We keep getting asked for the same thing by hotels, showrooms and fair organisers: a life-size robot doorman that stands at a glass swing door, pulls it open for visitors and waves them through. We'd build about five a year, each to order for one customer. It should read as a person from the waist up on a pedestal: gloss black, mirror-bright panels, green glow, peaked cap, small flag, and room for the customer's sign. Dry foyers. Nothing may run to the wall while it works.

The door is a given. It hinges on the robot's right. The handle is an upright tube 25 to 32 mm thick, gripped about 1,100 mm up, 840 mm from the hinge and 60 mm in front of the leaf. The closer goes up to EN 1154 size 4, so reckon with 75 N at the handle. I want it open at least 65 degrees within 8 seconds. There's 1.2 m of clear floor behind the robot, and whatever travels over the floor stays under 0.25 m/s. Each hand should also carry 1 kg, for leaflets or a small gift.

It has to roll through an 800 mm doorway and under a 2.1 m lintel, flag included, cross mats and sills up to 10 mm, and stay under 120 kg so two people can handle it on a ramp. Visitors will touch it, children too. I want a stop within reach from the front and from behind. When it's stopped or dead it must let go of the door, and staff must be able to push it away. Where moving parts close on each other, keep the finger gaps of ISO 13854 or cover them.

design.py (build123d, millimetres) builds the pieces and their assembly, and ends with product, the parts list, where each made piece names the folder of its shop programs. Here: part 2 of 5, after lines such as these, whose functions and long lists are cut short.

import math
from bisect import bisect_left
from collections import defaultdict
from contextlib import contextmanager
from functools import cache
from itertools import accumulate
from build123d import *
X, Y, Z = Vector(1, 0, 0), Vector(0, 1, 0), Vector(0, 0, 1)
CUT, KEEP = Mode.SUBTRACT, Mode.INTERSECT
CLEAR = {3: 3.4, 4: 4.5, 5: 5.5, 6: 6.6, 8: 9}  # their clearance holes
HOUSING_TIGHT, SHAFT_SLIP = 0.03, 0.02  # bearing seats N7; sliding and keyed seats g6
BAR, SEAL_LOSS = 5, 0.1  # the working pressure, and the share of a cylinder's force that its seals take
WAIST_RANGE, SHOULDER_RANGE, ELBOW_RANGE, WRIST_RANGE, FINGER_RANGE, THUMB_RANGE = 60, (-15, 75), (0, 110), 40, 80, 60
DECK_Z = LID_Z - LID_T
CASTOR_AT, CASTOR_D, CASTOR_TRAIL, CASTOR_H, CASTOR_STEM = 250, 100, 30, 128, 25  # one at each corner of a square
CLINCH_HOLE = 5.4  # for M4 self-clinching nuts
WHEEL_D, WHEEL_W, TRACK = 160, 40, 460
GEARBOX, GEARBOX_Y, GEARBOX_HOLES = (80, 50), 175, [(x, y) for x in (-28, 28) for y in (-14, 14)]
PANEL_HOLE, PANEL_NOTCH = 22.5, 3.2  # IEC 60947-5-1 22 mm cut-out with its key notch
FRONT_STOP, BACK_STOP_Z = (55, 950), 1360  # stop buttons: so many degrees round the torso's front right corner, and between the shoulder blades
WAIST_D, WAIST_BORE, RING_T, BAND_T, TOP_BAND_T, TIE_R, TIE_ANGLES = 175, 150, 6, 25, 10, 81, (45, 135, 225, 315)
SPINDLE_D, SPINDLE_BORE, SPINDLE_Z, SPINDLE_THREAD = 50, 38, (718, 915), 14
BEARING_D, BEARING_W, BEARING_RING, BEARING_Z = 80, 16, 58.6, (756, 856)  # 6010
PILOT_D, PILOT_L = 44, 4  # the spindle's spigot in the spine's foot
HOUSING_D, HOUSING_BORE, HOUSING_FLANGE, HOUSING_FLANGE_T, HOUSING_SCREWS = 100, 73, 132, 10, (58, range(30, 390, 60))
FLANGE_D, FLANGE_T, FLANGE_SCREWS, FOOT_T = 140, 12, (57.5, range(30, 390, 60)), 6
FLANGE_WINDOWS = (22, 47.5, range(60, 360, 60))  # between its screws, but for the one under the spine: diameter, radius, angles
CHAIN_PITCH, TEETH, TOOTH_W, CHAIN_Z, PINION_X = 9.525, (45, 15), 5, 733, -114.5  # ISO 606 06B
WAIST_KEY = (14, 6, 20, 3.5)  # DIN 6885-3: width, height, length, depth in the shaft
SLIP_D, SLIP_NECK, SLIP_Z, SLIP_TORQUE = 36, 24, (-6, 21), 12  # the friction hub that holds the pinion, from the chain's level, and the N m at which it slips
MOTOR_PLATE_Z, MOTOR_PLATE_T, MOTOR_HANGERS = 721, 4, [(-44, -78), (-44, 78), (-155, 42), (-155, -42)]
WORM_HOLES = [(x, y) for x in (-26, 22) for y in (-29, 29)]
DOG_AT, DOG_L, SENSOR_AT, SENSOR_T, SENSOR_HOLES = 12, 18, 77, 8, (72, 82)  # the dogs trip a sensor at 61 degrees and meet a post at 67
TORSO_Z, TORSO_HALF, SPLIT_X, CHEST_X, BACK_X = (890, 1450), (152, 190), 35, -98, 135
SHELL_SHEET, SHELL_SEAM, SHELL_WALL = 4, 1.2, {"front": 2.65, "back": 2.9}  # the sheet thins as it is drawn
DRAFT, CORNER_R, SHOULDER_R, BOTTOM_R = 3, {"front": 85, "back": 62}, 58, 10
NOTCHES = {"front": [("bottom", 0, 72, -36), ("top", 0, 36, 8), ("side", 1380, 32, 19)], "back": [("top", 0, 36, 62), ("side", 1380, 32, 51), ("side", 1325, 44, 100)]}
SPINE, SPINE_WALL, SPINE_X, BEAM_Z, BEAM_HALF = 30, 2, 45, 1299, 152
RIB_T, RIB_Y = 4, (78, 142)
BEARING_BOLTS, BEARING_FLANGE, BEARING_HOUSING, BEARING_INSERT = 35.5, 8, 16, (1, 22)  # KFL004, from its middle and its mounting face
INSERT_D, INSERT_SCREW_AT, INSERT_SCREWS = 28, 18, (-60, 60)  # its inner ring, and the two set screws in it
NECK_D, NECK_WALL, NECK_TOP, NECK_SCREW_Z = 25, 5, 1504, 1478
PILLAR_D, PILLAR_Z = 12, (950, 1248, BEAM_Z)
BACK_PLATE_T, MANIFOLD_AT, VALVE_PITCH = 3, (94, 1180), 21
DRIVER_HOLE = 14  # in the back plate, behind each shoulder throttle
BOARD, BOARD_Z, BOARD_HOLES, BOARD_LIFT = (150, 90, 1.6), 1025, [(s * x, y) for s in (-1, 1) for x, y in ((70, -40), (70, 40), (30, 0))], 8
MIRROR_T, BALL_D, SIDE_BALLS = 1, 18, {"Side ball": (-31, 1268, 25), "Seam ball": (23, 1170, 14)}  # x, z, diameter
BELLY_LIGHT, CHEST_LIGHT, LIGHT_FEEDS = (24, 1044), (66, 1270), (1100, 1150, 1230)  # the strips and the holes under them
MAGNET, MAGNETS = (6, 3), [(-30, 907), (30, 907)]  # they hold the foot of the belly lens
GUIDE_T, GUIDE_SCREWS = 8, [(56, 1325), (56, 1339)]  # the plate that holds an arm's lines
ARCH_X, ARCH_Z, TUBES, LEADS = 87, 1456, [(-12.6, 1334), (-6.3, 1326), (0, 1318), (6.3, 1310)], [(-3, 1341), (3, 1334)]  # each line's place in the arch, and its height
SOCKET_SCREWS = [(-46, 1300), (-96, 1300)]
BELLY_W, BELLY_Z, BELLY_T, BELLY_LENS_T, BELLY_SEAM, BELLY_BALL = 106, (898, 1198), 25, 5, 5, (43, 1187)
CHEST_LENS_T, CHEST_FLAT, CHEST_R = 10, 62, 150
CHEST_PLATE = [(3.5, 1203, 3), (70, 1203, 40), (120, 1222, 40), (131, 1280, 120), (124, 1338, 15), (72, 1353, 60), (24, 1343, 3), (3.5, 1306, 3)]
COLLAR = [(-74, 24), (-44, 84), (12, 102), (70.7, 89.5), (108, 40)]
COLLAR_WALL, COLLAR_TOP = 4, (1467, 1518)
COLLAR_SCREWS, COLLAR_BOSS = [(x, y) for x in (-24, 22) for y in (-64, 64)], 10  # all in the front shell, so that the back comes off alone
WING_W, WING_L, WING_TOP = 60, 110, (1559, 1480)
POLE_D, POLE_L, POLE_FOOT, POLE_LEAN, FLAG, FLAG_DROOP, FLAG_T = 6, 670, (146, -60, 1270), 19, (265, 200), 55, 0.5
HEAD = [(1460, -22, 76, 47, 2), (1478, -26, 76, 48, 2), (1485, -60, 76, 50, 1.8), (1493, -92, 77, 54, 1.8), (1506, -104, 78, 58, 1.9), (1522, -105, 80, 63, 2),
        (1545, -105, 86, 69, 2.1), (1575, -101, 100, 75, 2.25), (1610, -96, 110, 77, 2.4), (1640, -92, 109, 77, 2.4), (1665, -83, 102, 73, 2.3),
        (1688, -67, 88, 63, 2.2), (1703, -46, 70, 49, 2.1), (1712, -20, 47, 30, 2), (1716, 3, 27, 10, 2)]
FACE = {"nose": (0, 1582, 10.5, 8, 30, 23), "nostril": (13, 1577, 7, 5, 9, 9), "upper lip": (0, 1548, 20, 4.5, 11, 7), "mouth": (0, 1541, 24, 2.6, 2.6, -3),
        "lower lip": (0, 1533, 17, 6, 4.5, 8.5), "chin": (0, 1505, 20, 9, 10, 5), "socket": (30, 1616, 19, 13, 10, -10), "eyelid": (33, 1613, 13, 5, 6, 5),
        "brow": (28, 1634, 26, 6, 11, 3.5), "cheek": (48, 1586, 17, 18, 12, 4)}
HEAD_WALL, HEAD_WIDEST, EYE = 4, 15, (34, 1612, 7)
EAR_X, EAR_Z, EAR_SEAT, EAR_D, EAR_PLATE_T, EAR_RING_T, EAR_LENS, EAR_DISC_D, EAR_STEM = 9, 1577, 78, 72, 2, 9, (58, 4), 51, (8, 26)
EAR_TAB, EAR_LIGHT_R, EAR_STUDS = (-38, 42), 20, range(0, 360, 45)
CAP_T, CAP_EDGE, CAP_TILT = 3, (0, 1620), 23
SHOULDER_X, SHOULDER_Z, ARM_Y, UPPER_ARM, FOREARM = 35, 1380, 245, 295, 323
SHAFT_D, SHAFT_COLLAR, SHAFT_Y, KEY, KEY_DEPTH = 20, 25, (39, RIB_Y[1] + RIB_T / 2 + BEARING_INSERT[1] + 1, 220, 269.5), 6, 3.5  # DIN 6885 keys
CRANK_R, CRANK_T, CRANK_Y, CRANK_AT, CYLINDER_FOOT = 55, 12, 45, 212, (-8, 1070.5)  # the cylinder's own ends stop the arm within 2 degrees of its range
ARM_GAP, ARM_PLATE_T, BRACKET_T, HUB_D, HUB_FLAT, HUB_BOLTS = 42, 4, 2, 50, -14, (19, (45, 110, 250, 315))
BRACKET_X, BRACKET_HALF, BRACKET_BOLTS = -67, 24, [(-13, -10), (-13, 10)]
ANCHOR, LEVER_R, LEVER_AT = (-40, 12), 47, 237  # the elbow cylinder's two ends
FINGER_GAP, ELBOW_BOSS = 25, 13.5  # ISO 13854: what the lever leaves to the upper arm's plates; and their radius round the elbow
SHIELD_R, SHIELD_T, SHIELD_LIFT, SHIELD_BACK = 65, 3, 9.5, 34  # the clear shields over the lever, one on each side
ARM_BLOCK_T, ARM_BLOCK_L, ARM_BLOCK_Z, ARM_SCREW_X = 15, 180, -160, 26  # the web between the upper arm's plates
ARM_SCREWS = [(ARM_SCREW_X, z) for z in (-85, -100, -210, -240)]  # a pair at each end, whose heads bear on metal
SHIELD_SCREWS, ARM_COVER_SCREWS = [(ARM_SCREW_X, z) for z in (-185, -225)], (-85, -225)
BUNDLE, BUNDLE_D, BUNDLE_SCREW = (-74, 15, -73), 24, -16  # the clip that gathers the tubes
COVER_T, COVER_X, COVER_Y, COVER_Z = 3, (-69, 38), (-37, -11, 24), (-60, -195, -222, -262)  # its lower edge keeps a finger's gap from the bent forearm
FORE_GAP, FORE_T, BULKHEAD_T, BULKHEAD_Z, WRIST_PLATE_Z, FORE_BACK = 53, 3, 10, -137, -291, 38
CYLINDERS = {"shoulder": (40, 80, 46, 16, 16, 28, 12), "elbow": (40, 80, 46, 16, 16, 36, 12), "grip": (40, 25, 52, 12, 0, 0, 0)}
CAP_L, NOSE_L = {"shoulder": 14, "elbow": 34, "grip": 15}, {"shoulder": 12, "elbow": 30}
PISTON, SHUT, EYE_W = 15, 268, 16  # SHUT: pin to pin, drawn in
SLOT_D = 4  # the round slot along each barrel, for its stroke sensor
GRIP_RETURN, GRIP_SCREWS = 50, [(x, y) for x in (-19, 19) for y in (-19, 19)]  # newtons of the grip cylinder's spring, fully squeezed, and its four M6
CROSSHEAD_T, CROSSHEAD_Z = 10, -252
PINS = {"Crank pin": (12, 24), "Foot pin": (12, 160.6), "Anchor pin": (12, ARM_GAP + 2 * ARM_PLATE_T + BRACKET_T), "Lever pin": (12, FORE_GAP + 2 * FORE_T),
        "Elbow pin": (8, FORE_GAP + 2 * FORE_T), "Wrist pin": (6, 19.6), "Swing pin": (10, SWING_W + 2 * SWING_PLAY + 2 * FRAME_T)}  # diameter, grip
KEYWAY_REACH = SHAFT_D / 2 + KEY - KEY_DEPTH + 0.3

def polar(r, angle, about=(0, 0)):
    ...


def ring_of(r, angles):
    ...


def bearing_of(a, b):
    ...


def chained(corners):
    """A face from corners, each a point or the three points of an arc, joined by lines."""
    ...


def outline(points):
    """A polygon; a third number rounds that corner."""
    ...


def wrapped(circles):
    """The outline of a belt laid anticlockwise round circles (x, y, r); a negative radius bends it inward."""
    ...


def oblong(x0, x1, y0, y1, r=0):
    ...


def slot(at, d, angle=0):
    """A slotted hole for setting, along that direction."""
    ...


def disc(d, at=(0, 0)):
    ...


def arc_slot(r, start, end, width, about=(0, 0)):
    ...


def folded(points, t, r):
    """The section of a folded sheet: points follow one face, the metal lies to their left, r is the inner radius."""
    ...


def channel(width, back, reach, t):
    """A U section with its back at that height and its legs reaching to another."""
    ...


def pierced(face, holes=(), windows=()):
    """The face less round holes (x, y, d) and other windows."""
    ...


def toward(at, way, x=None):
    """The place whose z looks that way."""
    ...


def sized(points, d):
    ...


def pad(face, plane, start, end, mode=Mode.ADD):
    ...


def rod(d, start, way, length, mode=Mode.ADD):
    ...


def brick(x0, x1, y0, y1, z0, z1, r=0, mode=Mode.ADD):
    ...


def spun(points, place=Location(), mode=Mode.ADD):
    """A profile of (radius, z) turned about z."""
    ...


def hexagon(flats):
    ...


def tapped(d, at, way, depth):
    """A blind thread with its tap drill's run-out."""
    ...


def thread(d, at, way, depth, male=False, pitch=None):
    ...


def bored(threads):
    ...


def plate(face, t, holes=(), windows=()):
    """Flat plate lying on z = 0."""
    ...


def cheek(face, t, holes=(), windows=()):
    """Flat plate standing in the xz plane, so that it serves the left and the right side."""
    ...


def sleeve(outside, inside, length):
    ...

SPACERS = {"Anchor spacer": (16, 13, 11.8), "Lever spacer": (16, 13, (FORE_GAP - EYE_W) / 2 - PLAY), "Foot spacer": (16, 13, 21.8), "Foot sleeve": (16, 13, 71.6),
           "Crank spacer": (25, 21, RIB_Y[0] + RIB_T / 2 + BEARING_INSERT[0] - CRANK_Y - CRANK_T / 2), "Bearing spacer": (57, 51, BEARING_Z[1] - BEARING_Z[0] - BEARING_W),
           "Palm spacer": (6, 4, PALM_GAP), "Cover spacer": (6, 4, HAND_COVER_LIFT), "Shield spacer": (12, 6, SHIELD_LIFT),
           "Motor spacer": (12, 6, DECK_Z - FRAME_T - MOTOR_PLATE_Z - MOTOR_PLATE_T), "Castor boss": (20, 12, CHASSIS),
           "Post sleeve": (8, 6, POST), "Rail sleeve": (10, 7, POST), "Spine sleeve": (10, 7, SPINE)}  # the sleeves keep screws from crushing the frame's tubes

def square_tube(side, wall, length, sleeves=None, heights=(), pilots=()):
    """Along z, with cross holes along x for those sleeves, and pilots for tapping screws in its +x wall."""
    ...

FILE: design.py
@cache
def make_tank_fitting(name):
    d, high = {"Relief valve": (15, 34), "Pressure switch": (26, 40), "Check valve": (17, 30), "Tank outlet": (15, 20), "Drain elbow": (15, 20)}[name]
    with BuildPart() as part:
        rod(13.2, (0, 0, 0), -Z, 9)
        pad(hexagon(17), Plane.XY, 0, 6)
        rod(d, (0, 0, 6), Z, high - 6)
        if name not in ("Relief valve", "Pressure switch"):  # the elbow for its hose or tube
            rod(14, (0, 0, high - 8), -X, 22)
    return part.part


# Wheel gearmotor: its output along y at the origin, the wheel toward +y
MOTOR_AT, MOTOR_D = (-8, -10), 60
GEARBOX_TAPS = [thread(6, (x, y, s * GEARBOX[0] / 2), -s * Z, 14) for s in (-1, 1) for x, y in GEARBOX_HOLES]
AXLE_END = TRACK / 2 + 12 - GEARBOX_Y
AXLE_TAP = thread(6, (0, AXLE_END, 0), -Y, 14)


@cache
def make_wheel_gearmotor():
    half, side = GEARBOX[0] / 2, GEARBOX[1] / 2
    with BuildPart() as part:
        pad(oblong(-half, half, -half, half, 6), Plane.XZ, -side, side)
        for d, start, length in ((MOTOR_D, half, 100), (54, 140, 22), (40, 162, 14)):  # motor, brake, encoder
            rod(d, (start, *MOTOR_AT), X, length)
        rod(24.1, (0, side, 0), -Y, 40, CUT)
        bored(GEARBOX_TAPS)
    return part.part


@cache
def make_wheel_shaft():
    with BuildPart() as part:
        rod(24, (0, -14.9, 0), Y, 14.9 + TRACK / 2 - 13 - GEARBOX_Y)
        rod(15, (0, 0, 0), Y, AXLE_END)
        brick(0, 9.5, AXLE_END - 22, AXLE_END - 2, -2.5, 2.5)  # its key
        bored([AXLE_TAP])
    return part.part


@cache
def make_wheel_hub():
    with BuildPart() as part:
        spun([(7.5, -13), (18, -13), (18, -4), (57, -4), (57, -18), (62, -18), (62, 18), (57, 18), (57, 4), (18, 4), (18, 13), (7.5, 13)])
        brick(0, 9.8, -2.5, 2.5, -13, 13, mode=CUT)
        for x, y in ring_of(38, range(0, 360, 60)):
            rod(24, (x, y, -4), Z, 8, CUT)
    return part.part


@cache
def make_tyre():
    with BuildPart() as part:
        spun([(62, -WHEEL_W / 2), (WHEEL_D / 2, -WHEEL_W / 2, 8), (WHEEL_D / 2, WHEEL_W / 2, 8), (62, WHEEL_W / 2)])
    return part.part


CASTOR_THREAD = thread(12, (0, 0, CASTOR_H), Z, CASTOR_STEM, True)


@cache
def make_castor_head():
    with BuildPart() as part:
        rod(56, (0, 0, CASTOR_H - 10), Z, 4)
        pad(hexagon(24), Plane.XY, CASTOR_H - 6, CASTOR_H)
        bored([CASTOR_THREAD])
    return part.part


@cache
def make_castor_fork():
    top = CASTOR_H - 10.1
    with BuildPart() as part:
        pad(wrapped([(CASTOR_TRAIL, CASTOR_D / 2, 11), (22, top - 4, 0), (-22, top - 4, 0)]), Plane.XZ, -21, 21)
        brick(-40, 50, -18, 18, 0, top, mode=CUT)
        rod(62, (0, 0, top), -Z, 8)
        rod(12, (CASTOR_TRAIL, -21, CASTOR_D / 2), Y, 42)
    return part.part


@cache
def make_castor_wheel():
    half = [(6.05, 17.8), (14, 17.8), (14, 8), (36, 8), (36, 16), (CASTOR_D / 2, 16, 8)]
    with BuildPart() as part:
        spun([*half, *((r, -z, *corner) for r, z, *corner in half[::-1])])
    return part.part


# ---------------------------------------------------------------- waist
BEARING_TOP, FLANGE_Z = BEARING_Z[1] + BEARING_W, SPINDLE_Z[1] - FLANGE_T
NUT_T, KEY_Z = 13, CHAIN_Z + 2
HOUSING_OUTSIDE = [(HOUSING_D / 2, BEARING_Z[0]), (HOUSING_D / 2, DECK_Z), (HOUSING_FLANGE / 2, DECK_Z), (HOUSING_FLANGE / 2, DECK_Z + HOUSING_FLANGE_T),
                   (HOUSING_D / 2 - 4, DECK_Z + HOUSING_FLANGE_T), (HOUSING_D / 2 - 4, BEARING_TOP)]
SEAT_R = (BEARING_D - HOUSING_TIGHT) / 2
HOUSING_INSIDE = [(SEAT_R + 0.5, BEARING_TOP), (SEAT_R, BEARING_TOP - 0.5), (SEAT_R, BEARING_Z[1]), (HOUSING_BORE / 2, BEARING_Z[1]),
                  (HOUSING_BORE / 2, BEARING_Z[0] + BEARING_W), (SEAT_R, BEARING_Z[0] + BEARING_W), (SEAT_R, BEARING_Z[0] + 0.5), (SEAT_R + 0.5, BEARING_Z[0])]
# The spindle slides through the inner rings; its nut clamps chain wheel, rings and spacer against its collar
SPINDLE_SEAT, SPINDLE_COLLAR = (SPINDLE_D - SHAFT_SLIP) / 2, BEARING_RING / 2 - 0.3
SPINDLE_PROFILE = [(SPINDLE_D / 2 - 1, SPINDLE_Z[0]), (SPINDLE_SEAT, SPINDLE_Z[0] + 1), (SPINDLE_SEAT, BEARING_TOP), (SPINDLE_COLLAR, BEARING_TOP)]
SPINDLE_HEAD = [(SPINDLE_COLLAR, FLANGE_Z), (SPINDLE_D / 2, FLANGE_Z), (SPINDLE_D / 2, SPINDLE_Z[1] - 1), (PILOT_D / 2, SPINDLE_Z[1] - 1),
                (PILOT_D / 2, SPINDLE_Z[1] + PILOT_L - 1), (PILOT_D / 2 - 1, SPINDLE_Z[1] + PILOT_L)]


@cache
def make_waist_housing():
    with BuildPart() as part:
        spun(HOUSING_OUTSIDE + HOUSING_INSIDE)
        for x, y in ring_of(*HOUSING_SCREWS):
            rod(CLEAR[6], (x, y, DECK_Z), Z, HOUSING_FLANGE_T, CUT)
    return part.part


@cache
def make_spindle():
    width, _, length, depth = WAIST_KEY
    with BuildPart() as part:
        spun([*SPINDLE_PROFILE, *SPINDLE_HEAD, (SPINDLE_BORE / 2, SPINDLE_Z[1] + PILOT_L), (SPINDLE_BORE / 2, SPINDLE_Z[0])])
        pad(wrapped([(0, KEY_Z + width / 2, width / 2), (0, KEY_Z + length - width / 2, width / 2)]), Plane.YZ, SPINDLE_D / 2 - depth, SPINDLE_D, CUT)
    return part.part


@cache
def make_spindle_flange():
    """It is welded to the spindle's collar, and faced afterwards."""
    return plate(disc(FLANGE_D), FLANGE_T, [(0, 0, SPINDLE_D + 0.2), *sized(ring_of(*FLANGE_SCREWS), 8), *sized(ring_of(*FLANGE_WINDOWS[1:]), FLANGE_WINDOWS[0])])


@cache
def make_bearing_ring(outer):
    return sleeve(BEARING_D, BEARING_RING + 0.1, BEARING_W) if outer else sleeve(BEARING_RING, SPINDLE_D, BEARING_W)


@cache
def make_spindle_nut():
    return plate(disc(70), NUT_T, [(0, 0, SPINDLE_D)], [Rot(0, 0, a) * oblong(32.5, 36, -3, 3) for a in range(0, 360, 90)])


PITCH_R = [CHAIN_PITCH / 2 / math.sin(math.pi / n) for n in TEETH]
DOGS = ring_of(HOUSING_SCREWS[0], (-DOG_AT, DOG_AT))


def sprocket(small):
    n, r = TEETH[small], PITCH_R[small]
    return wrapped([c for k in range(n) for c in ((*polar(r, 360 * k / n), -3.25), (*polar(r + 2.2, 360 * (k + 0.5) / n), 1.1))])


@cache
def make_chain_wheel():
    (key, high, _, depth), length = WAIST_KEY, BEARING_Z[0] - CHAIN_Z
    with BuildPart() as part:
        pad(sprocket(False), Plane.XY, 0, TOOTH_W)
        rod(72, (0, 0, 0), Z, length - 2)
        rod(58, (0, 0, 0), Z, length)
        rod(SPINDLE_D, (0, 0, 0), Z, length, CUT)
        brick(0, SPINDLE_D / 2 + high - depth + 0.2, -key / 2, key / 2, 0, length, mode=CUT)
        for x, y, d in sized(DOGS, CLEAR[6]) + sized(ring_of(49, range(45, 316, 45)), 16):
            rod(d, (x, y, 0), Z, TOOTH_W, CUT)
    return part.part


@cache
def make_chain_pinion():
    return plate(sprocket(True), TOOTH_W, [(0, 0, SLIP_NECK)])


@cache
def make_slip_hub():
    """Keyed to the gearmotor; its nut and disc springs squeeze the pinion between two friction linings."""
    (low, high), r, neck = SLIP_Z, SLIP_D / 2, SLIP_NECK / 2
    with BuildPart() as part:
        spun([(7, low), (r, low), (r, 0), (neck, 0), (neck, TOOTH_W), (r, TOOTH_W), (r, TOOTH_W + 5), (neck, high - 8), (neck, high), (7, high)])
        pad(pierced(hexagon(30), [(0, 0, SLIP_NECK)]), Plane.XY, high - 9, high - 2)
        brick(0, 9.3, -2.5, 2.5, low, high, mode=CUT)
    return part.part


@cache
def make_chain():
    loop = lambda out: wrapped([(0, 0, PITCH_R[0] + out), (PINION_X, 0, PITCH_R[1] + out)])
    normal = 180 - math.degrees(math.acos((PITCH_R[0] - PITCH_R[1]) / -PINION_X))
    with BuildPart() as part:
        for z in (-2.6, TOOTH_W + 0.1):
            pad(pierced(loop(4.1), windows=[loop(-4.1)]), Plane.XY, z, z + 2.5)
        for k in range(4, 9):
            x, y = polar(k * CHAIN_PITCH, normal + 90, polar(PITCH_R[0], normal))
            for s in (-1, 1):
                rod(6.35, (x, s * y, -1), Z, TOOTH_W + 2)
    return part.part


# Waist gearmotor: its output along z at the origin
WORM_TAPS = [thread(5, (x, y, 0), -Z, 12) for x, y in WORM_HOLES]
PINION_TOP = CHAIN_Z + SLIP_Z[1] - 0.5 - MOTOR_PLATE_Z
PINION_TAP = thread(6, (0, 0, PINION_TOP), -Z, 14)


@cache
def make_waist_gearmotor():
    with BuildPart() as part:
        brick(-34, 56, -37, 37, -62, 0, 8)
        rod(48, (34, 37, -34), Y, 92)
        rod(36, (34, 129, -34), Y, 12)  # encoder
        rod(22.1, (0, 0, 0), -Z, 45, CUT)
        bored(WORM_TAPS)
    return part.part


@cache
def make_waist_gear_shaft():
    with BuildPart() as part:
        rod(22, (0, 0, -44.9), Z, 44.9 + CHAIN_Z + SLIP_Z[0] - MOTOR_PLATE_Z)
        rod(14, (0, 0, 0), Z, PINION_TOP)
        brick(0, 9, -2.5, 2.5, PINION_TOP - 23, PINION_TOP - 1)  # its key
        bored([PINION_TAP])
    return part.part


@cache
def make_motor_plate():
    """Its slots take up the chain."""
    shape = wrapped([(*MOTOR_HANGERS[0], 12), (0, 0, -48), *((*at, 12) for at in MOTOR_HANGERS[1:])])
    return plate(shape, MOTOR_PLATE_T, [(PINION_X, 0, 26), *((PINION_X + x, y, CLEAR[5]) for x, y in WORM_HOLES)], [slot(at, CLEAR[5]) for at in MOTOR_HANGERS])


@cache
def make_limit_sensor():
    """Inductive, with a range of 4 mm: the dogs pass 2 mm under its face and never touch it."""
    with BuildPart() as part:
        pad(pierced(oblong(52, 88, -6, 6, 2), [(r, 0, CLEAR[3]) for r in SENSOR_HOLES]), Plane.XY, -SENSOR_T, 0)
    return part.part


@cache
def make_waist_ring(t):
    return plate(disc(WAIST_D), t, [(0, 0, WAIST_BORE), *sized(ring_of(TIE_R, TIE_ANGLES), CLEAR[4])])


@cache
def make_waist_light():
    return sleeve(WAIST_BORE - 0.1, WAIST_BORE - 4, RING_T - 0.4)


# ---------------------------------------------------------------- torso frame
FOOT_TOP, SPINE_FRONT, SPINE_BACK = SPINDLE_Z[1] + FOOT_T, SPINE_X - SPINE / 2, SPINE_X + SPINE / 2
SPINE_L, NECK_FOOT = BEAM_Z - SPINE / 2 - FOOT_TOP, BEAM_Z + SPINE / 2
PLATE_FACE = SPINE_BACK + BACK_PLATE_T


@cache
def make_spine_foot():
    return plate(disc(FLANGE_D), FOOT_T, [(0, 0, PILOT_D + 0.2), (SPINE_X, 0, 8), *sized(ring_of(*FLANGE_SCREWS), CLEAR[8]), *sized(ring_of(*FLANGE_WINDOWS[1:]), FLANGE_WINDOWS[0])])


@cache
def make_spine():
    return square_tube(SPINE, SPINE_WALL, SPINE_L, "Spine sleeve", [z - FOOT_TOP for z in PILLAR_Z[:2]])


@cache
def make_shoulder_beam():
    return square_tube(SPINE, SPINE_WALL, 2 * BEAM_HALF, "Spine sleeve", [BEAM_HALF])


@cache
def make_neck_post():
    with BuildPart() as part:
        add(sleeve(NECK_D, NECK_D - 2 * NECK_WALL, NECK_TOP - NECK_FOOT))
        rod(5, (0, 0, NECK_SCREW_Z - NECK_FOOT), X, NECK_D, CUT)
    return part.part


@cache
def make_rib(inner):
    """It carries a shoulder bearing; the inner one goes on down to the cylinder's foot."""
    top = [(SHOULDER_X + 30, SHOULDER_Z, 40), (SHOULDER_X + 12, SHOULDER_Z + 47, 12), (SHOULDER_X - 12, SHOULDER_Z + 47, 12), (SHOULDER_X - 32, SHOULDER_Z, 40)]
    foot = [(SPINE_BACK + 8, BEAM_Z - 23, 4), (SPINE_BACK + 8, BEAM_Z + 30, 20)]
    x, z = CYLINDER_FOOT
    low = [(x - 16, z + 30, 40), (x - 16, z - 16, 15), (x + 16, z - 16, 15), (SPINE_FRONT + 20, BEAM_Z - 23, 3)] if inner else [(SPINE_FRONT - 14, BEAM_Z - 23, 6)]
    holes = [(SHOULDER_X, SHOULDER_Z, 30), *((SHOULDER_X, SHOULDER_Z + s * BEARING_BOLTS, CLEAR[8]) for s in (-1, 1)), *([(x, z, PINS["Foot pin"][0])] if inner else sized(GUIDE_SCREWS, CLEAR[4]))]
    seat = oblong(SPINE_FRONT - 0.15, SPINE_BACK + 0.15, BEAM_Z - SPINE / 2 - 0.15, BEAM_Z + SPINE / 2 + 0.15, 2)
    return cheek(outline(foot + top + low), RIB_T, holes, [seat, *([wrapped([(-3, 1125, 7), (16, 1245, 14)])] if inner else [])])


@cache
def make_tube_guide():
    """The tubes sit snug in its holes and the leads in its slots, clear of the shell's edge; a pull ends here and not at the valves."""
    shape = outline([(50, 1318, 3), (68, 1318, 6), (82, 1302, 4), (102, 1302, 4), (102, 1347, 4), (50, 1347, 3)])
    slots = [wrapped([(ARCH_X + n, z, 1.5), (ARCH_X + n, 1350, 1.5)]) for n, z in LEADS]
    return cheek(shape, GUIDE_T, [*sized(GUIDE_SCREWS, CLEAR[4]), *((ARCH_X + n, z, 6) for n, z in TUBES)], slots)


@cache
def make_flange_bearing():
    with BuildPart() as part:
        pad(pierced(wrapped([(BEARING_BOLTS, 0, 9.5), (0, 0.01, 27.5), (-BEARING_BOLTS, 0, 9.5), (0, -0.01, 27.5)]), [(s * BEARING_BOLTS, 0, 10) for s in (-1, 1)]), Plane.XY, 0, BEARING_FLANGE)
        rod(52, (0, 0, 0), Z, BEARING_HOUSING)
        rod(INSERT_D + 0.1, (0, 0, 0), Z, BEARING_HOUSING, CUT)
    return part.part


INSERT_WAYS = [Vector(*polar(1, angle), 0) for angle in INSERT_SCREWS]
INSERT_TAPS = [thread(5, way * INSERT_D / 2 + Z * INSERT_SCREW_AT, -way, (INSERT_D - SHAFT_D) / 2 + 0.5) for way in INSERT_WAYS]


@cache
def make_bearing_insert():
    with BuildPart() as part:
        add(sleeve(INSERT_D, SHAFT_D, BEARING_INSERT[1] - BEARING_INSERT[0]))
        bored(INSERT_TAPS)
    return part.part


SHAFT_L = SHAFT_Y[3] - SHAFT_Y[0]
SHAFT_END = SHAFT_D - SHAFT_SLIP
SHAFT_PROFILE = [(SHAFT_END / 2 - 0.5, 0), (SHAFT_END / 2, 0.5),
                 *((d / 2, y - SHAFT_Y[0]) for d, y in ((SHAFT_END, SHAFT_Y[1]), (SHAFT_COLLAR, SHAFT_Y[1]), (SHAFT_COLLAR, SHAFT_Y[2]), (SHAFT_END, SHAFT_Y[2]))),
                 (SHAFT_END / 2, SHAFT_L - 0.5), (SHAFT_END / 2 - 0.5, SHAFT_L)]
SHAFT_KEYS = {"Crank key": (0, CRANK_T), "Hub key": (SHAFT_L - 41, 32)}  # start, length
KEYWAYS = [(-KEY / 2, CRANK_T + KEY), SHAFT_KEYS["Hub key"]]  # the crank's runs out at the end: its square key bears over the crank's whole width
SHAFT_TAP = 15


@cache
def make_shoulder_shaft():
    with BuildPart() as part:
        spun([(0, 0), *SHAFT_PROFILE, (0, SHAFT_L)])
        for start, length in KEYWAYS:
            pad(wrapped([(0, start + KEY / 2, KEY / 2), (0, start + length - KEY / 2, KEY / 2)]), Plane.YZ, SHAFT_D / 2 - KEY_DEPTH, SHAFT_D, CUT)
        tapped(6, (0, 0, 0), Z, SHAFT_TAP)
        tapped(6, (0, 0, SHAFT_L), -Z, SHAFT_TAP)
    return part.part


@cache
def make_crank(keyway=True):
    tip = polar(CRANK_R, CRANK_AT)
    return cheek(wrapped([(0, 0, 21), (*tip, 13)]), CRANK_T, [(*tip, PINS["Crank pin"][0])], keyed_bore()[:1 + keyway])


PILLAR_L = {"Front pillar": SPINE_FRONT - CHEST_X - SHELL_WALL["front"], "Back pillar": BACK_X - SHELL_WALL["back"] - PLATE_FACE}
PILLAR_TAP = 15


@cache
def make_shell_pillar(name):
    return pillar(PILLAR_D, PILLAR_L[name], 6, PILLAR_TAP)


MANIFOLD_SCREWS = [(s * (1.5 * VALVE_PITCH + 5), 0) for s in (-1, 1)]
VALVE_SCREWS = [(s * 5, s * 22) for s in (-1, 1)]
MANIFOLD_T, EXHAUST_T, VALVE_T = 18, 10, 22
VALVE_SEAT = MANIFOLD_T + EXHAUST_T
MANIFOLD_TAPS = [thread(3, (k * VALVE_PITCH + x, y, MANIFOLD_T), -Z, 10) for k in (-1, 0, 1) for x, y in VALVE_SCREWS]


@cache
def make_back_plate():
    """Drawn in (y, z)."""
    half = [(20, 935, 6), (82, 975, 10), (104, 1110, 20), (140, 1148, 10), (140, 1214, 8), (22, 1220, 10), (16, 1262, 8)]
    shape = outline([*half, *((-y, z, r) for y, z, r in half[::-1])])
    throttles = [(s * CRANK_Y, CYLINDER_FOOT[1] + port["from"][2]) for s in (-1, 1) for port in ports("shoulder")]
    holes = [*((0, z, CLEAR[6]) for z in PILLAR_Z[:2]), *((x, BOARD_Z + y, 3) for x, y in BOARD_HOLES), *((s * MANIFOLD_AT[0] + x, MANIFOLD_AT[1], CLINCH_HOLE) for s in (-1, 1) for x, _ in MANIFOLD_SCREWS)]
    return plate(shape, BACK_PLATE_T, holes + sized(throttles, DRIVER_HOLE))


@cache
def make_manifold():
    with BuildPart() as part:
        pad(pierced(oblong(-42, 42, -30, 30), sized(MANIFOLD_SCREWS, CLEAR[4])), Plane.XY, 0, MANIFOLD_T)
        for s in (-1, 1):  # supply sockets and exhaust silencers
            rod(13, (s * 36, -30, 9), -Y, 14)
            rod(8, (s * 36, -44, 9), Y, 12, CUT)
            rod(10, (s * 36, 30, 9), Y, 16)
        bored(MANIFOLD_TAPS)
    return part.part


@cache
def make_blanking_plug():
    with BuildPart() as part:
        spun([(0, -11), (3.5, -11), (4.02, -10), (4.02, 0), (5, 0), (5, 8, 1), (0, 8)])
    return part.part


@cache
def make_exhaust_module():
    """It lies under a valve, and opens both of its outlets to the silencers as soon as the supply is vented."""
    return plate(oblong(-9, 9, -32, 32), EXHAUST_T, sized(VALVE_SCREWS, CLEAR[3]))


VALVE_OUTLETS = [(-4.6, -2, VALVE_T + 5), (4.6, 16, VALVE_T + 5)]


@cache
def make_valve():
    with BuildPart() as part:
        pad(pierced(oblong(-9, 9, -32, 32), sized(VALVE_SCREWS, CLEAR[3])), Plane.XY, 0, VALVE_T)
        for s in (-1, 1):  # coils
            brick(-8, 8, *sorted((s * 32, s * 60)), 1, VALVE_T - 2, 2)
        for x, y, z in VALVE_OUTLETS:
            rod(8.6, (x, y - 10, VALVE_T), Z, 9.5)
            rod(8.4, (x, y - 10, z), Y, 10)
    return part.part


@cache
def make_board():
    return plate(oblong(-BOARD[0] / 2, BOARD[0] / 2, -BOARD[1] / 2, BOARD[1] / 2), BOARD[2], sized(BOARD_HOLES, 3.2))


STANDOFF_THREADS = [thread(3, (0, 0, 0), -Z, 4, True), thread(3, (0, 0, BOARD_LIFT), -Z, 6)]


@cache
def make_board_standoff():
    with BuildPart() as part:
        pad(hexagon(5.5), Plane.XY, 0, BOARD_LIFT)
        bored(STANDOFF_THREADS)
    return part.part


# ---------------------------------------------------------------- torso skin
TORSO_FLARE = (TORSO_HALF[1] - TORSO_HALF[0]) / (TORSO_Z[1] - TORSO_Z[0])

@cache
def torso_body(half, inset=0, beyond=0):
    """One half of the torso as a solid, so far under its skin; every wall leans in from the split. The forming tool goes on beyond it."""
    s, face = (-1, CHEST_X) if half == "front" else (1, BACK_X)
    lean = s * math.tan(math.radians(DRAFT))
    walls = [((SPLIT_X, 0, TORSO_Z[0]), (lean, 0, -1)), ((SPLIT_X, 0, TORSO_Z[1]), (lean, 0, 1)), *(((SPLIT_X, k * TORSO_HALF[0], TORSO_Z[0]), (lean, k, -TORSO_FLARE)) for k in (-1, 1))]
    with BuildPart() as part:
        brick(*sorted((SPLIT_X - s * beyond, face - s * inset)), -250, 250, TORSO_Z[0] - 20, TORSO_Z[1] + 20)
        for origin, normal in walls:
            split(bisect_by=Plane(origin=origin, z_dir=normal).offset(-inset), keep=Keep.BOTTOM)
        fillet(part.faces().sort_by(Axis.X)[0 if s < 0 else -1].edges().sort_by(Axis.Y)[::3], CORNER_R[half] - inset)
        for end, r in ((-1, SHOULDER_R), (0, BOTTOM_R)):
            fillet([e for e in part.faces().sort_by(Axis.Z)[end].edges() if abs(e.center().X - SPLIT_X) > 1 + beyond], r - inset)
    return part.part


def on_torso(start, way):
    """Where a line from outside meets the front shell: the place whose z looks outward."""
    point, normal = min(torso_body("front").find_intersection_points(Axis(start, way)), key=lambda hit: (hit[0] - Vector(start)).length)
    return toward(point, normal, Z - normal * normal.Z)


def front_stop():
    """The place of the stop button on the front shell's right corner, where someone before the arms reaches it."""
    (angle, z), r = FRONT_STOP, CORNER_R["front"]
    side = TORSO_HALF[0] + (z - TORSO_Z[0]) * TORSO_FLARE
    way = Vector(*polar(1, 180 - angle), 0)
    return on_torso(Vector(CHEST_X + r, side - r, z) + way * 2 * r, -way)


def notch_boxes(half):
    """Each notch as x0, x1, y0, y1, z0, z1."""
    for where, middle, width, reach in NOTCHES[half]:
        xs, across = sorted((reach, SPLIT_X + math.copysign(1, SPLIT_X - reach))), (middle - width / 2, middle + width / 2)
        if where == "side":
            yield from ((*xs, *sorted((s * 160, s * 196)), *across) for s in (-1, 1))
        else:
            z = TORSO_Z[where == "top"] + (-5 if where == "top" else 5)
            yield (*xs, *across, z - 10, z + 10)


def collar_seat(x, y):
    """The place on top of the front shell whose z looks outward."""
    return Pos(x, y, TORSO_Z[1] - (SPLIT_X - x) * math.tan(math.radians(DRAFT))) * Rot(0, -DRAFT, 0)


def shell_holes(half):
    """Each as its place on the skin and its diameter."""
    front = half == "front"
    face = lambda y, z, d: (toward((CHEST_X if front else BACK_X, y, z), -X if front else X), d)
    holes = [face(0, z, CLEAR[6]) for z in PILLAR_Z[:3 if front else 2]]
    if not front:
        return holes + [face(y, z, CLEAR[4]) for y, z in SOCKET_SCREWS] + [face(0, BACK_STOP_Z - PANEL_HOLE / 2, PANEL_NOTCH), face(0, BACK_STOP_Z, PANEL_HOLE)]
    holes += [(collar_seat(*at), CLEAR[4]) for at in COLLAR_SCREWS] + [(front_stop() * Pos(PANEL_HOLE / 2, 0, 0), PANEL_NOTCH), (front_stop(), PANEL_HOLE)]
    for s in (-1, 1):
        holes += [face(s * y, z, 5) for y, z in zip((BELLY_LIGHT[0], BELLY_LIGHT[0], CHEST_LIGHT[0]), LIGHT_FEEDS)]
        holes += [(on_torso((x, s * 300, z), -s * Y), CLEAR[6]) for x, z, _ in SIDE_BALLS.values()]
    return holes


@cache
def make_shell(half):
    with BuildPart() as part:
        add(torso_body(half))
        add(torso_body(half, SHELL_WALL[half]), mode=CUT)
        brick(SPLIT_X - SHELL_SEAM / 2, SPLIT_X + SHELL_SEAM / 2, -250, 250, TORSO_Z[0] - 20, TORSO_Z[1] + 20, mode=CUT)
        for box in notch_boxes(half):
            brick(*box, mode=CUT)
        for place, d in shell_holes(half):
            pad(disc(d), Plane(place), -8, 3, CUT)
    return part.part


# The plates on the front are drawn in (y, z)
BELLY_HOLES = [(s * BELLY_BALL[0], BELLY_BALL[1], CLEAR[6]) for s in (-1, 1)]
MAGNET_HOLE = MAGNET[0] + 0.1
BELLY_ROWS = [BELLY_Z[0] + 2, 981, 1075, BELLY_Z[1] - 1]


@cache
def make_belly_frame():
    return plate(oblong(-BELLY_W / 2, BELLY_W / 2, *BELLY_Z, 3), BELLY_T, [*((y, z, 6) for y, z, _ in BELLY_HOLES), *sized(MAGNETS, MAGNET_HOLE)], [oblong(-40, 40, BELLY_Z[0] + 18, BELLY_BALL[1] - 14, 6)])


@cache
def make_belly_lens():
    return plate(oblong(-BELLY_W / 2 + 1, BELLY_W / 2 - 1, BELLY_Z[0] + 1, BELLY_Z[1], 2), BELLY_LENS_T, BELLY_HOLES + sized(MAGNETS, MAGNET_HOLE))


@cache
def make_belly_plate(row):
    low, high = BELLY_ROWS[row] + BELLY_SEAM / 2 * (row > 0), BELLY_ROWS[row + 1] - BELLY_SEAM / 2 * (row < 2)
    return plate(oblong(-BELLY_W / 2 + 4, BELLY_W / 2 - 4, low, high, 2), MIRROR_T, BELLY_HOLES if row == 2 else [])


@cache
def make_light_strip(length):
    return plate(oblong(-5, 5, -length / 2, length / 2), 3)


STERNUM_BEND, STERNUM_R = 1372, 78


@cache
def make_chest_lens():
    shape = outline([(-58, 1208, 6), (58, 1208, 6), (58, 1340, 6), (40, STERNUM_BEND, 4), (-40, STERNUM_BEND, 4), (-58, 1340, 6)])
    return plate(shape, CHEST_LENS_T, [(0, z, CLEAR[6]) for z in PILLAR_Z[1:]])


def rolled_plate(shape, flat, r, along):
    """A mirror plate on z = 0, flat up to there along x or y, and rolled back beyond."""
    form = chained([[(flat - 200, -r)], [(flat + r, -r), polar(r, 45, (flat, -r)), (flat, 0)], [(flat - 200, 0)]])
    with BuildPart() as block:
        pad(shape, Plane.XY, -r / 2, 5)
        pad(form, Plane.XZ if along == "x" else Plane.YZ, *((-1500, -1100) if along == "x" else (-100, 100)), KEEP)
    with BuildPart() as part:
        add(Solid.thicken(Shell([f for f in block.faces() if f.normal_at().Z > 0.5]), MIRROR_T))
    return part.part


@cache
def make_chest_plate(s):
    half = rolled_plate(outline(CHEST_PLATE), CHEST_FLAT, CHEST_R, "x")
    with BuildPart() as part:
        add(half)
        if s < 0:
            mirror(about=Plane.YZ, mode=Mode.REPLACE)
    return part.part


@cache
def make_sternum_plate():
    half = [(22, 1347, 3), (47, 1352, 3), (44, 1418, 8)]
    return rolled_plate(outline([*half, *((-y, z, r) for y, z, r in half[::-1])]), STERNUM_BEND, STERNUM_R, "y")


@cache
def make_chest_wedge():
    return plate(outline([(0, 1308, 1.5), (19.5, 1343, 1.5), (-19.5, 1343, 1.5)]), MIRROR_T)


def facet(k, s=1):
    """The place on the outside of one of the collar's faces: x along it, y up, z outward."""
    a, b = (Vector(x, s * y, 0) for x, y in ([(COLLAR[0][0], -COLLAR[0][1]), *COLLAR][k:k + 2]))
    along = (a - b) * s
    return toward((a + b) / 2, along.cross(Z), along)


def wing_side(inset):
    """The shoulder wing's outline, out from the collar and up."""
    return [(0, TORSO_Z[1] + 3), (45, TORSO_Z[1] + 3, 20), (WING_L, WING_TOP[1] - 12, 4), (WING_L, WING_TOP[1] - inset), (0, WING_TOP[0] - inset)]


COLLAR_FLOOR = TORSO_Z[1] + 6


@cache
def make_collar():
    whole = [*COLLAR, *((x, -y) for x, y in COLLAR[::-1])]
    rim = outline(whole)
    room = Face(rim.outer_wire().offset_2d(-COLLAR_WALL, Kind.INTERSECTION))
    low, high = COLLAR_TOP
    with BuildPart() as part:
        pad(rim, Plane.XY, TORSO_Z[1] - 22, high)
        pad(room, Plane.XY, COLLAR_FLOOR, high, CUT)
        pad(outline([(-80, low - 3), (12, high), (-80, high)]), Plane.XZ, -120, 120, CUT)
        pad(outline([(70, high), (112, low + 22), (112, high)]), Plane.XZ, -120, 120, CUT)
        for s in (-1, 1):  # two ribs carry each wing
            for x in (MIRROR_T - WING_W / 2 + 0.1, WING_W / 2 - MIRROR_T - 4.1):
                pad(outline([(-1, TORSO_Z[1] + 4), (44, TORSO_Z[1] + 4), (44, high + 7), (24, high + 21), (-1, high)]), Plane(facet(3, s) * Plane(origin=(0, 0, 0), x_dir=Z, z_dir=-X).location), -x - 4, -x)
        add(torso_body("front"), mode=CUT)
        brick(SPLIT_X - 2, 150, -150, 150, TORSO_Z[1] - 30, TORSO_Z[1] + 1, mode=CUT)  # the back shell slides out under it
        brick(10, 60, -16, 16, TORSO_Z[1] - 10, high, 8, CUT)
        rod(12, (100, 0, NECK_SCREW_Z), X, 12, CUT)
        for at in COLLAR_SCREWS:
            pad(disc(12), Plane(collar_seat(*at)), 2, COLLAR_BOSS)
            pad(disc(CLEAR[4]), Plane(collar_seat(*at)), -1, COLLAR_BOSS, CUT)
    return part.part


@cache
def make_throat_plate():
    return plate(oblong(1 - COLLAR[0][1], COLLAR[0][1] - 1, 1436, COLLAR_TOP[0] + 1, 1.5), MIRROR_T)


@cache
def make_collar_plate():
    """Drawn from its facet's middle, toward the back."""
    half = math.dist(COLLAR[1], COLLAR[2]) / 2
    return cheek(outline([(3 - half, 1451, 1), (half - 0.6, 1481, 1), (half - 0.6, WING_TOP[0], 1), (7 - half, 1508, 1)]), MIRROR_T)


@cache
def make_wing(s):
    """The sloping shoulder plate, out along x, with a deep cheek in front and a lip behind."""
    slope = bearing_of((0, WING_TOP[0]), (WING_L, WING_TOP[1]))
    ridge = Plane(Pos(0, 0, WING_TOP[0]) * Rot(0, -slope, 0) * Plane.YZ.location)
    with BuildPart() as part:
        pad(channel(WING_W, 0, -9, MIRROR_T), ridge, 4, math.dist((0, WING_TOP[0]), (WING_L, WING_TOP[1])) - 1)
        pad(outline(wing_side(2 * MIRROR_T / math.cos(math.radians(slope)))), Plane.XZ, *sorted((s * WING_W / 2, s * (WING_W / 2 - MIRROR_T))))
    return part.part


POLE_WAY = Vector(0, -math.sin(math.radians(POLE_LEAN)), math.cos(math.radians(POLE_LEAN)))


@cache
def make_pole_socket():
    with BuildPart() as part:
        pad(pierced(wrapped([(*at, 10) for at in SOCKET_SCREWS]), sized(SOCKET_SCREWS, CLEAR[4])), Plane.YZ, BACK_X, BACK_X + 4)
        pad(outline([(-11, -9), (9, -9, 8), (9, 9, 8), (-11, 9)]), Plane(toward(POLE_FOOT, POLE_WAY, X)), -4, 66)
        rod(POLE_D + 0.2, POLE_FOOT, POLE_WAY, 66, CUT)
    return part.part


@cache
def make_pole():
    return sleeve(POLE_D, 0, POLE_L)


@cache
def make_flag():
    """Its hem goes round the pole, along z."""
    r, (fly, hoist) = POLE_D / 2 + 0.05, FLAG
    hem = chained([[polar(r, a) for a in (90, 225, 360)], [polar(r + FLAG_T, a) for a in (360, 225, 90)]])
    with BuildPart() as part:
        pad(hem, Plane.XY, 0, hoist)
        pad(outline([(0, 0), (4, 0), (fly, -FLAG_DROOP), (fly - 20, hoist - FLAG_DROOP), (4, hoist), (0, hoist)]), Plane.XZ, -r - FLAG_T, -r)
    return part.part


# ---------------------------------------------------------------- head
def head_row(z):
    """The head's sizes at any height, on curves that never overshoot its rows."""
    k = max(i for i in range(len(HEAD) - 1) if HEAD[i][0] <= z + 1e-6)
    rate = lambda i: [(b - a) / (HEAD[i + 1][0] - HEAD[i][0]) for a, b in zip(HEAD[i], HEAD[i + 1])]
    slope = lambda i: [2 * p * q / (p + q) if p * q > 0 else 0 for p, q in zip(rate(max(i - 1, 0)), rate(min(i, len(HEAD) - 2)))]
    h = HEAD[k + 1][0] - HEAD[k][0]
    t = (z - HEAD[k][0]) / h
    return [(1 + 2 * t) * (1 - t) ** 2 * a + t * (1 - t) ** 2 * h * p + t * t * (3 - 2 * t) * b + t * t * (t - 1) * h * q for a, b, p, q in zip(HEAD[k], HEAD[k + 1], slope(k), slope(k + 1))]


def relief(y, z):
    return sum(high * math.exp(-((abs(y) - y0) / wide) ** 2 - ((z - z0) / (above if z > z0 else below)) ** 2) for y0, z0, wide, below, above, high in FACE.values())


def head_levels(low, high, count):
    """Heights at even steps along the skin, so that they crowd toward the crown."""
    fine = [low + (high - low) * k / 4000 for k in range(4001)]
    run = list(accumulate((math.hypot(b - a, 1.2 * min(0, head_row(b)[3] - head_row(a)[3])) for a, b in zip(fine, fine[1:])), initial=0))
    return [fine[bisect_left(run, run[-1] * k / (count - 1) - 1e-6)] for k in range(count)]


def head_body(low, high, sections, grow=0.0, features=False):
    """A loft through level sections, so much larger than the skin; the room inside keeps back from the eye sockets."""
    count, wires = 44 if features else 20, []
    for level in head_levels(low, high, sections):
        z, face, back, half, full = head_row(level)
        middle, points = HEAD_WIDEST + 12 * max(0, min(1, (1500 - z) / 22)), []
        for i in range(count):
            t = 2 * math.pi * i / count
            t -= 0.62 * math.sin(t) * features
            c, s, n = math.cos(t), math.sin(t), full if math.cos(t) > 0 else 2
            swell = (abs(c) ** n + abs(s) ** n) ** (-1 / n)
            y = (half + grow) * s * swell
            x = middle - c * swell * ((middle - face + 2 * min(grow, 0) if c > 0 else back - middle) + grow) - features * max(c, 0) ** 0.5 * relief(y, z)
            points.append((x, y, z + grow * max(0, (z - 1640) / 76)))
        wires.append(Wire([Edge.make_spline([*points[count // 2:], *points[:count // 2]], periodic=True, parameters=list(range(count + 1)))]))
    return Solid.make_loft(wires)


@cache
def make_head():
    bottom, top, tab = HEAD[0][0], HEAD[-1][0], (EAR_X + EAR_TAB[0], EAR_Z + EAR_TAB[1])
    skin = head_body(bottom, top, 76, features=True)
    room = head_body(1512, top - 4, 22, -HEAD_WALL)
    with BuildPart() as part:
        add(skin)
        add(room, mode=CUT)
        brick(-8, 24, -28, 28, bottom, 1520, 14, CUT)
        rod(NECK_D + 0.6, (SPINE_X, 0, bottom), Z, NECK_TOP - bottom, CUT)
        rod(CLEAR[5], (SPINE_X, 0, NECK_SCREW_Z), X, 40, CUT)
        rod(11, (70, 0, NECK_SCREW_Z), X, 20, CUT)
        for s in (-1, 1):
            rod(EAR_D - 6, (EAR_X, s * EAR_SEAT, EAR_Z), -s * Y, 19)
            rod(12, (tab[0], s * EAR_SEAT, tab[1]), -s * Y, 14)
        for s in (-1, 1):
            rod(2.7, (tab[0], s * EAR_SEAT, tab[1]), -s * Y, 12, CUT)
            rod(EAR_STEM[0] + 1, (EAR_X, s * EAR_SEAT, EAR_Z), -s * Y, 20, CUT)
            rod(5, (EAR_X, s * EAR_SEAT, EAR_Z + EAR_LIGHT_R), -s * Y, 20, CUT)
        for s in (-1, 1):
            rod(EYE[2], (-110, s * EYE[0], EYE[1]), X, 50, CUT)
    return part.part


@cache
def make_ear_plate():
    return cheek(wrapped([(0, 0, EAR_D / 2), (*EAR_TAB, 8)]), EAR_PLATE_T, [(0, 0, CLEAR[8]), (0, EAR_LIGHT_R, 5), (*EAR_TAB, 4)])


EAR_RING = [(EAR_DISC_D / 2 - 1, 0), (EAR_D / 2 - 1, 0), (EAR_D / 2 - 1, 4), (EAR_D / 2 - 6, EAR_RING_T), (EAR_DISC_D / 2 - 1, EAR_RING_T)]
EAR_DISC = [(0, -EAR_STEM[1]), (EAR_STEM[0] / 2 - 0.8, -EAR_STEM[1]), (EAR_STEM[0] / 2, 0.8 - EAR_STEM[1]), (EAR_STEM[0] / 2, 0), (EAR_DISC_D / 2, 0), (EAR_DISC_D / 2, 2), (0, 4)]


def ear_stud(angle):
    """The place on the ring's bevel whose z looks outward."""
    return Rot(0, 0, angle) * Pos((EAR_RING[2][0] + EAR_RING[3][0]) / 2, 0, (EAR_RING[2][1] + EAR_RING[3][1]) / 2) * Rot(0, 45, 0)


@cache
def make_ear_ring():
    with BuildPart() as part:
        spun(EAR_RING)
        for seat in map(Plane, map(ear_stud, EAR_STUDS)):
            tapped(3, seat.origin, -seat.z_dir, 5)
    return part.part


@cache
def make_ear_lens():
    return sleeve(EAR_LENS[0], CLEAR[8], EAR_LENS[1])


@cache
def make_ear_light():
    return sleeve(2 * EAR_LIGHT_R + 6, 2 * EAR_LIGHT_R - 6, 3)


@cache
def make_ear_disc():
    with BuildPart() as part:
        spun(EAR_DISC)
    return part.part


CAP_WAY = Vector(math.sin(math.radians(CAP_TILT)), 0, math.cos(math.radians(CAP_TILT)))


@cache
def make_cap():
    top = HEAD[-1][0]
    crown, room = head_body(1562, top, 24, CAP_T), head_body(1557, top, 25, -0.2)  # its strap draws it tight
    ridge = Plane(Pos(-84, 0, 1662) * Rot(0, -9, 0) * Plane.YZ.location)
    with BuildPart() as peak:
        pad(arc_slot(150, 52, 128, CAP_T, (0, -150)), ridge, -100, 70)
        pad(outline([(-40, -72), (-40, 72), (-96, 84, 100), (-158, 66, 46), (-158, -66, 46), (-96, -84, 100)]), Plane.XY, 1600, 1700, KEEP)
    with BuildPart() as part:
        add(crown)
        split(bisect_by=Plane(origin=(CAP_EDGE[0], 0, CAP_EDGE[1]), z_dir=CAP_WAY))
        add(peak.part)
        add(room, mode=CUT)
        pad(wrapped([(EAR_X, EAR_Z, EAR_D / 2 + 0.5), (EAR_X + EAR_TAB[0], EAR_Z + EAR_TAB[1], 8.5)]), Plane.XZ, -100, 100, CUT)  # it rides up over the ears
        rod(14, (HEAD_WIDEST, 0, top + 2), Z, 4)
    return part.part


# ---------------------------------------------------------------- air cylinders (bought); each lies along z from its rear end
def chamber(kind):
    _, stroke, _, _, rear, *_ = CYLINDERS[kind]
    return rear + CAP_L[kind], rear + CAP_L[kind] + PISTON + stroke


def ports(kind):
    """G1/8 ports in both end caps, facing +x."""
    body, (start, end) = CYLINDERS[kind][2], chamber(kind)
    return [thread(9.7, (body / 2 - 1, 0, z), -X, 5, pitch=0.907) for z in (start - CAP_L[kind] / 2, end + CAP_L[kind] / 2)]


GRIP_FACE = chamber("grip")[1] + CAP_L["grip"]
GRIP_TAPS = [thread(6, (*at, GRIP_FACE), -Z, 14) for at in GRIP_SCREWS]
GRIP_REACH = BULKHEAD_T + BULKHEAD_Z - CROSSHEAD_Z + GRIP_FACE  # to the rod's end, run right out
GRIP_THREAD_L = 22
GRIP_THREAD = thread(10, (0, 0, GRIP_REACH - CYLINDERS["grip"][1]), -Z, GRIP_THREAD_L, True, 1.25)


def push(kind, pulling=False):
    """A cylinder's force in newtons."""
    bore, _, _, shaft, *_ = CYLINDERS[kind]
    return BAR / 10 * math.pi / 4 * (bore ** 2 - pulling * shaft ** 2)


def sensor_at(kind):
    """The sensor's slot: opposite the ports on a round barrel, beside them on the square one."""
    half = CYLINDERS[kind][2] / 2
    return (half - SLOT_D / 2 + 0.4, 14) if kind == "grip" else (-half - SLOT_D / 2 - 0.3, 0)


@cache
def make_barrel(kind):
    bore, _, body, shaft, rear, nose, pin = CYLINDERS[kind]
    (start, end), cap, (x, _) = chamber(kind), CAP_L[kind], sensor_at(kind)
    with BuildPart() as part:
        rod(bore + 2, (0, 0, start), Z, end - start)
        for z in (rear, end):
            rod(body, (0, 0, z), Z, cap)
        rod(nose, (0, 0, end + cap), Z, NOSE_L[kind])
        pad(pierced(wrapped([(0, 0, pin), (pin, rear, 0), (-pin, rear, 0)]), [(0, 0, pin)]), Plane.YZ if kind == "elbow" else Plane.XZ, -pin / 2 - 3, pin / 2 + 3)  # rear eye
        pad(pierced(oblong(x - 1.6, -bore / 2, -3.2, 3.2), [(x, 0, SLOT_D)]), Plane.XY, start, end)
        rod(bore, (0, 0, start), Z, end - start, CUT)
        rod(shaft + 0.1, (0, 0, end), Z, cap + NOSE_L[kind], CUT)
        for port in ports(kind):
            rod(14, port["from"], X, 5, CUT)
        bored(ports(kind))
    return part.part


@cache
def make_grip_cylinder():
    bore, _, body, shaft, *_ = CYLINDERS["grip"]
    (start, end), (x, y), half = chamber("grip"), sensor_at("grip"), body / 2
    with BuildPart() as part:
        pad(pierced(oblong(-half, half, -half, half, 6), [(x, s * y, SLOT_D) for s in (-1, 1)]), Plane.XY, 0, GRIP_FACE)
        rod(bore, (0, 0, start), Z, end - start, CUT)
        rod(shaft + 0.1, (0, 0, end), Z, GRIP_FACE - end, CUT)
        for port in ports("grip"):
            rod(14, port["from"], X, 5, CUT)
        bored(ports("grip") + GRIP_TAPS)
    return part.part


@cache
def make_piston_rod(kind):
    """Piston and rod, drawn right in, with the clevis (shoulder) or the rod eye (elbow) that is sold with them."""
    bore, stroke, _, shaft, _, _, pin = CYLINDERS[kind]
    start, end = chamber(kind)[0], GRIP_REACH - stroke if kind == "grip" else SHUT
    with BuildPart() as part:
        rod(bore - 0.1, (0, 0, start), Z, PISTON)
        rod(shaft, (0, 0, start), Z, end - start - {"shoulder": 70, "elbow": 50, "grip": GRIP_THREAD_L}[kind])
        if kind == "grip":
            bored([GRIP_THREAD])
        if kind == "shoulder":  # DIN 71752 12 x 48
            pad(pierced(wrapped([(0, end, 12), (-12, end - 72, 0), (12, end - 72, 0)]), [(0, end, pin)]), Plane.XZ, -12, 12)
            brick(-13, 13, -6.2, 6.2, end - 48, end + 13, mode=CUT)
            pad(hexagon(18), Plane.XY, end - 78, end - 72)
        if kind == "elbow":  # ISO 8139, M12 x 1.25, with its lock nut
            pad(hexagon(19), Plane.XY, end - 56, end - 43)
            rod(15.5, (0, 0, end - 43), Z, 31)
            rod(32, (-EYE_W / 2, 0, end), X, EYE_W)
            rod(pin, (-EYE_W / 2, 0, end), X, EYE_W, CUT)
    return part.part


@cache
def make_port_valve():
    """Banjo fitting with a throttle that meters both ways, so that an empty cylinder starts no faster than a full one; its 6 mm socket looks along x."""
    with BuildPart() as part:
        rod(9.7, (0, 0, 0), -Z, 4.5)
        pad(hexagon(11.5), Plane.XY, 0, 4)
        rod(12, (0, 0, 4), Z, 13)
        rod(5, (0, 0, 17), Z, 3)
        rod(10, (0, 0, 11), X, 15)
    return part.part


@cache
def make_stroke_sensor(kind):
    """It reads the piston's magnet over the whole stroke. It slides into the slot, where its own screw clamps it."""
    start, end = chamber(kind)
    return sleeve(SLOT_D, 0, end - start)


# ---------------------------------------------------------------- upper arm: the shoulder at the origin, the elbow below it
HUB_HOLES = ring_of(*HUB_BOLTS)
LEVER = polar(LEVER_R, LEVER_AT)
LEVER_END = polar(LEVER_R, LEVER_AT - ELBOW_RANGE[1], (0, -UPPER_ARM))
LEVER_ROOM = SPACERS["Lever spacer"][0] / 2 + FINGER_GAP
BUSH = {"Elbow bush": (12, 8, ARM_PLATE_T + 1), "Wrist bush": (10, 6, 12)}  # ISO 2795
BUSH_TIGHT, BUSH_SUNK = 0.04, 0.3  # as sold, r7; the elbow's are sunk inside, and stand out as thrust faces


@cache
def make_upper_arm_plate():
    """Its front edge keeps behind the cylinder, and a finger's gap from the lever with the elbow fully bent."""
    shape = wrapped([(4, 0, 28), (*ANCHOR, 14), (-30, -6, -4), (-16, -24, 10), (-28, -58, -20), (-2, -222, 6), (*LEVER_END, -LEVER_ROOM),
                     (0, -UPPER_ARM, ELBOW_BOSS), (-6, -UPPER_ARM + 45, 40), (-6, -60, 40)])
    holes = [(0, 0, SHAFT_D + 0.4), *sized([*HUB_HOLES, *ARM_SCREWS, *SHIELD_SCREWS], CLEAR[5]), (*ANCHOR, PINS["Anchor pin"][0]), (0, -UPPER_ARM, BUSH["Elbow bush"][0])]
    return cheek(shape, ARM_PLATE_T, holes, [wrapped([(13, -115, 8), (13, -160, 8)]), oblong(0, 13.2, -3.3, 3.3)])


@cache
def make_elbow_shield():
    """Its rim is round about the elbow, so that nothing closes against it."""
    elbow, start, end = (0, -UPPER_ARM), 90, 360 - math.degrees(math.acos(SHIELD_BACK / SHIELD_R))
    rim = [polar(SHIELD_R, a, elbow) for a in (start, (start + end) / 2, end)]
    top = [polar(SHIELD_BACK / 2, a, (SHIELD_BACK / 2, SHIELD_SCREWS[0][1])) for a in (0, 90, 180)]
    shape = chained([top, rim])
    return cheek(shape, SHIELD_T, sized(SHIELD_SCREWS, CLEAR[5]))


def keyed_bore():
    return [disc(SHAFT_D), oblong(0, KEYWAY_REACH, -KEY / 2, KEY / 2)]


HUB_PROFILE = [(SHAFT_D / 2, 0), (HUB_D / 2 - 0.5, 0), (HUB_D / 2, 0.5), (HUB_D / 2, ARM_GAP - 0.5), (HUB_D / 2 - 0.5, ARM_GAP), (SHAFT_D / 2, ARM_GAP)]


@cache
def make_shoulder_hub():
    """Its flat makes room for the elbow cylinder's rear cap."""
    with BuildPart() as part:
        spun(HUB_PROFILE)
        brick(-HUB_D, HUB_FLAT, -HUB_D, HUB_D, 0, ARM_GAP, mode=CUT)
        pad(keyed_bore()[1], Plane.XY, 0, ARM_GAP, CUT)
        for x, y in HUB_HOLES:
            rod(CLEAR[5], (x, y, 0), Z, ARM_GAP, CUT)
    return part.part


@cache
def make_shoulder_bracket():
    """The bright guard in front of the hub, which keeps the tubes on the inner side; turned over, it serves the right arm."""
    face = -ARM_GAP / 2 - ARM_PLATE_T - BRACKET_T
    with BuildPart() as part:
        pad(folded([(BRACKET_X, 0), (BRACKET_X, face), (0, face)], BRACKET_T, BRACKET_T), Plane.XY, -BRACKET_HALF, BRACKET_HALF)
        for y, z in BRACKET_BOLTS:
            rod(CLEAR[4], (BRACKET_X, y, z), X, BRACKET_T, CUT)
        for x, z, d in [(0, 0, 27), *sized(HUB_HOLES[1:3], CLEAR[5]), *((ANCHOR[0], s * ANCHOR[1], PINS["Anchor pin"][0] + 0.5) for s in (-1, 1))]:
            rod(d, (x, face, z), Y, BRACKET_T, CUT)
    return part.part


@cache
def make_tube_clip():
    """A P-clip: its foot lies on x = 0, with the screw hole at the origin."""
    centre = (BUNDLE[0] - COVER_X[0], BUNDLE[1] - BUNDLE_SCREW)
    with BuildPart() as part:
        rod(BUNDLE_D + 1.6, (*centre, -5), Z, 10)
        brick(-1.6, 0, -6, centre[1], -5, 5)
        rod(BUNDLE_D, (*centre, -5), Z, 10, CUT)
        rod(CLEAR[4], (0, 0, 0), -X, 1.6, CUT)
    return part.part


ARM_BLOCK_X = COVER_X[1] - COVER_T - ARM_BLOCK_T / 2


@cache
def make_arm_block():
    """It joins both plates into a channel, and takes the twist of a side load on the bent forearm. The cover sits on its back."""
    with BuildPart() as part:
        Box(ARM_BLOCK_T, ARM_GAP, ARM_BLOCK_L)
        for x, z in ARM_SCREWS + SHIELD_SCREWS:
            for s in (-1, 1):
                tapped(5, (x - ARM_BLOCK_X, s * ARM_GAP / 2, z - ARM_BLOCK_Z), -s * Y, 10)
        for z in ARM_COVER_SCREWS:
            tapped(4, (ARM_BLOCK_T / 2, 0, z - ARM_BLOCK_Z), -X, 10)
    return part.part


@cache
def make_left_arm_cover():
    (front, back), (outer, lip, inner), (top, high, heel, low) = COVER_X, COVER_Y, COVER_Z
    shield = SHIELD_SCREWS[0][1] + SHIELD_BACK / 2 + 3  # it ends above the outer shield; only its back goes on down, to the lower screw
    with BuildPart() as part:
        pad(folded([(front, lip), (front, outer), (back, outer), (back, inner)], COVER_T, 12), Plane.XY, low, top)
        pad(outline([(front - 1, high), (-3, heel, 8), (-3, shield), (back + 1, shield), (back + 1, low - 1), (front - 1, low - 1)]), Plane.XZ, ARM_GAP / 2, 1 - outer, CUT)
        pad(outline([(front - 1, high), (-3, heel), (-3, low - 1), (front - 1, low - 1)]), Plane.XZ, -lip - 1, ARM_GAP / 2 + 1, CUT)
        for z in ARM_COVER_SCREWS:
            rod(CLEAR[4], (back, 0, z), -X, COVER_T, CUT)
        rod(CLEAR[4], (front, BUNDLE_SCREW, BUNDLE[2]), X, COVER_T, CUT)
    return part.part
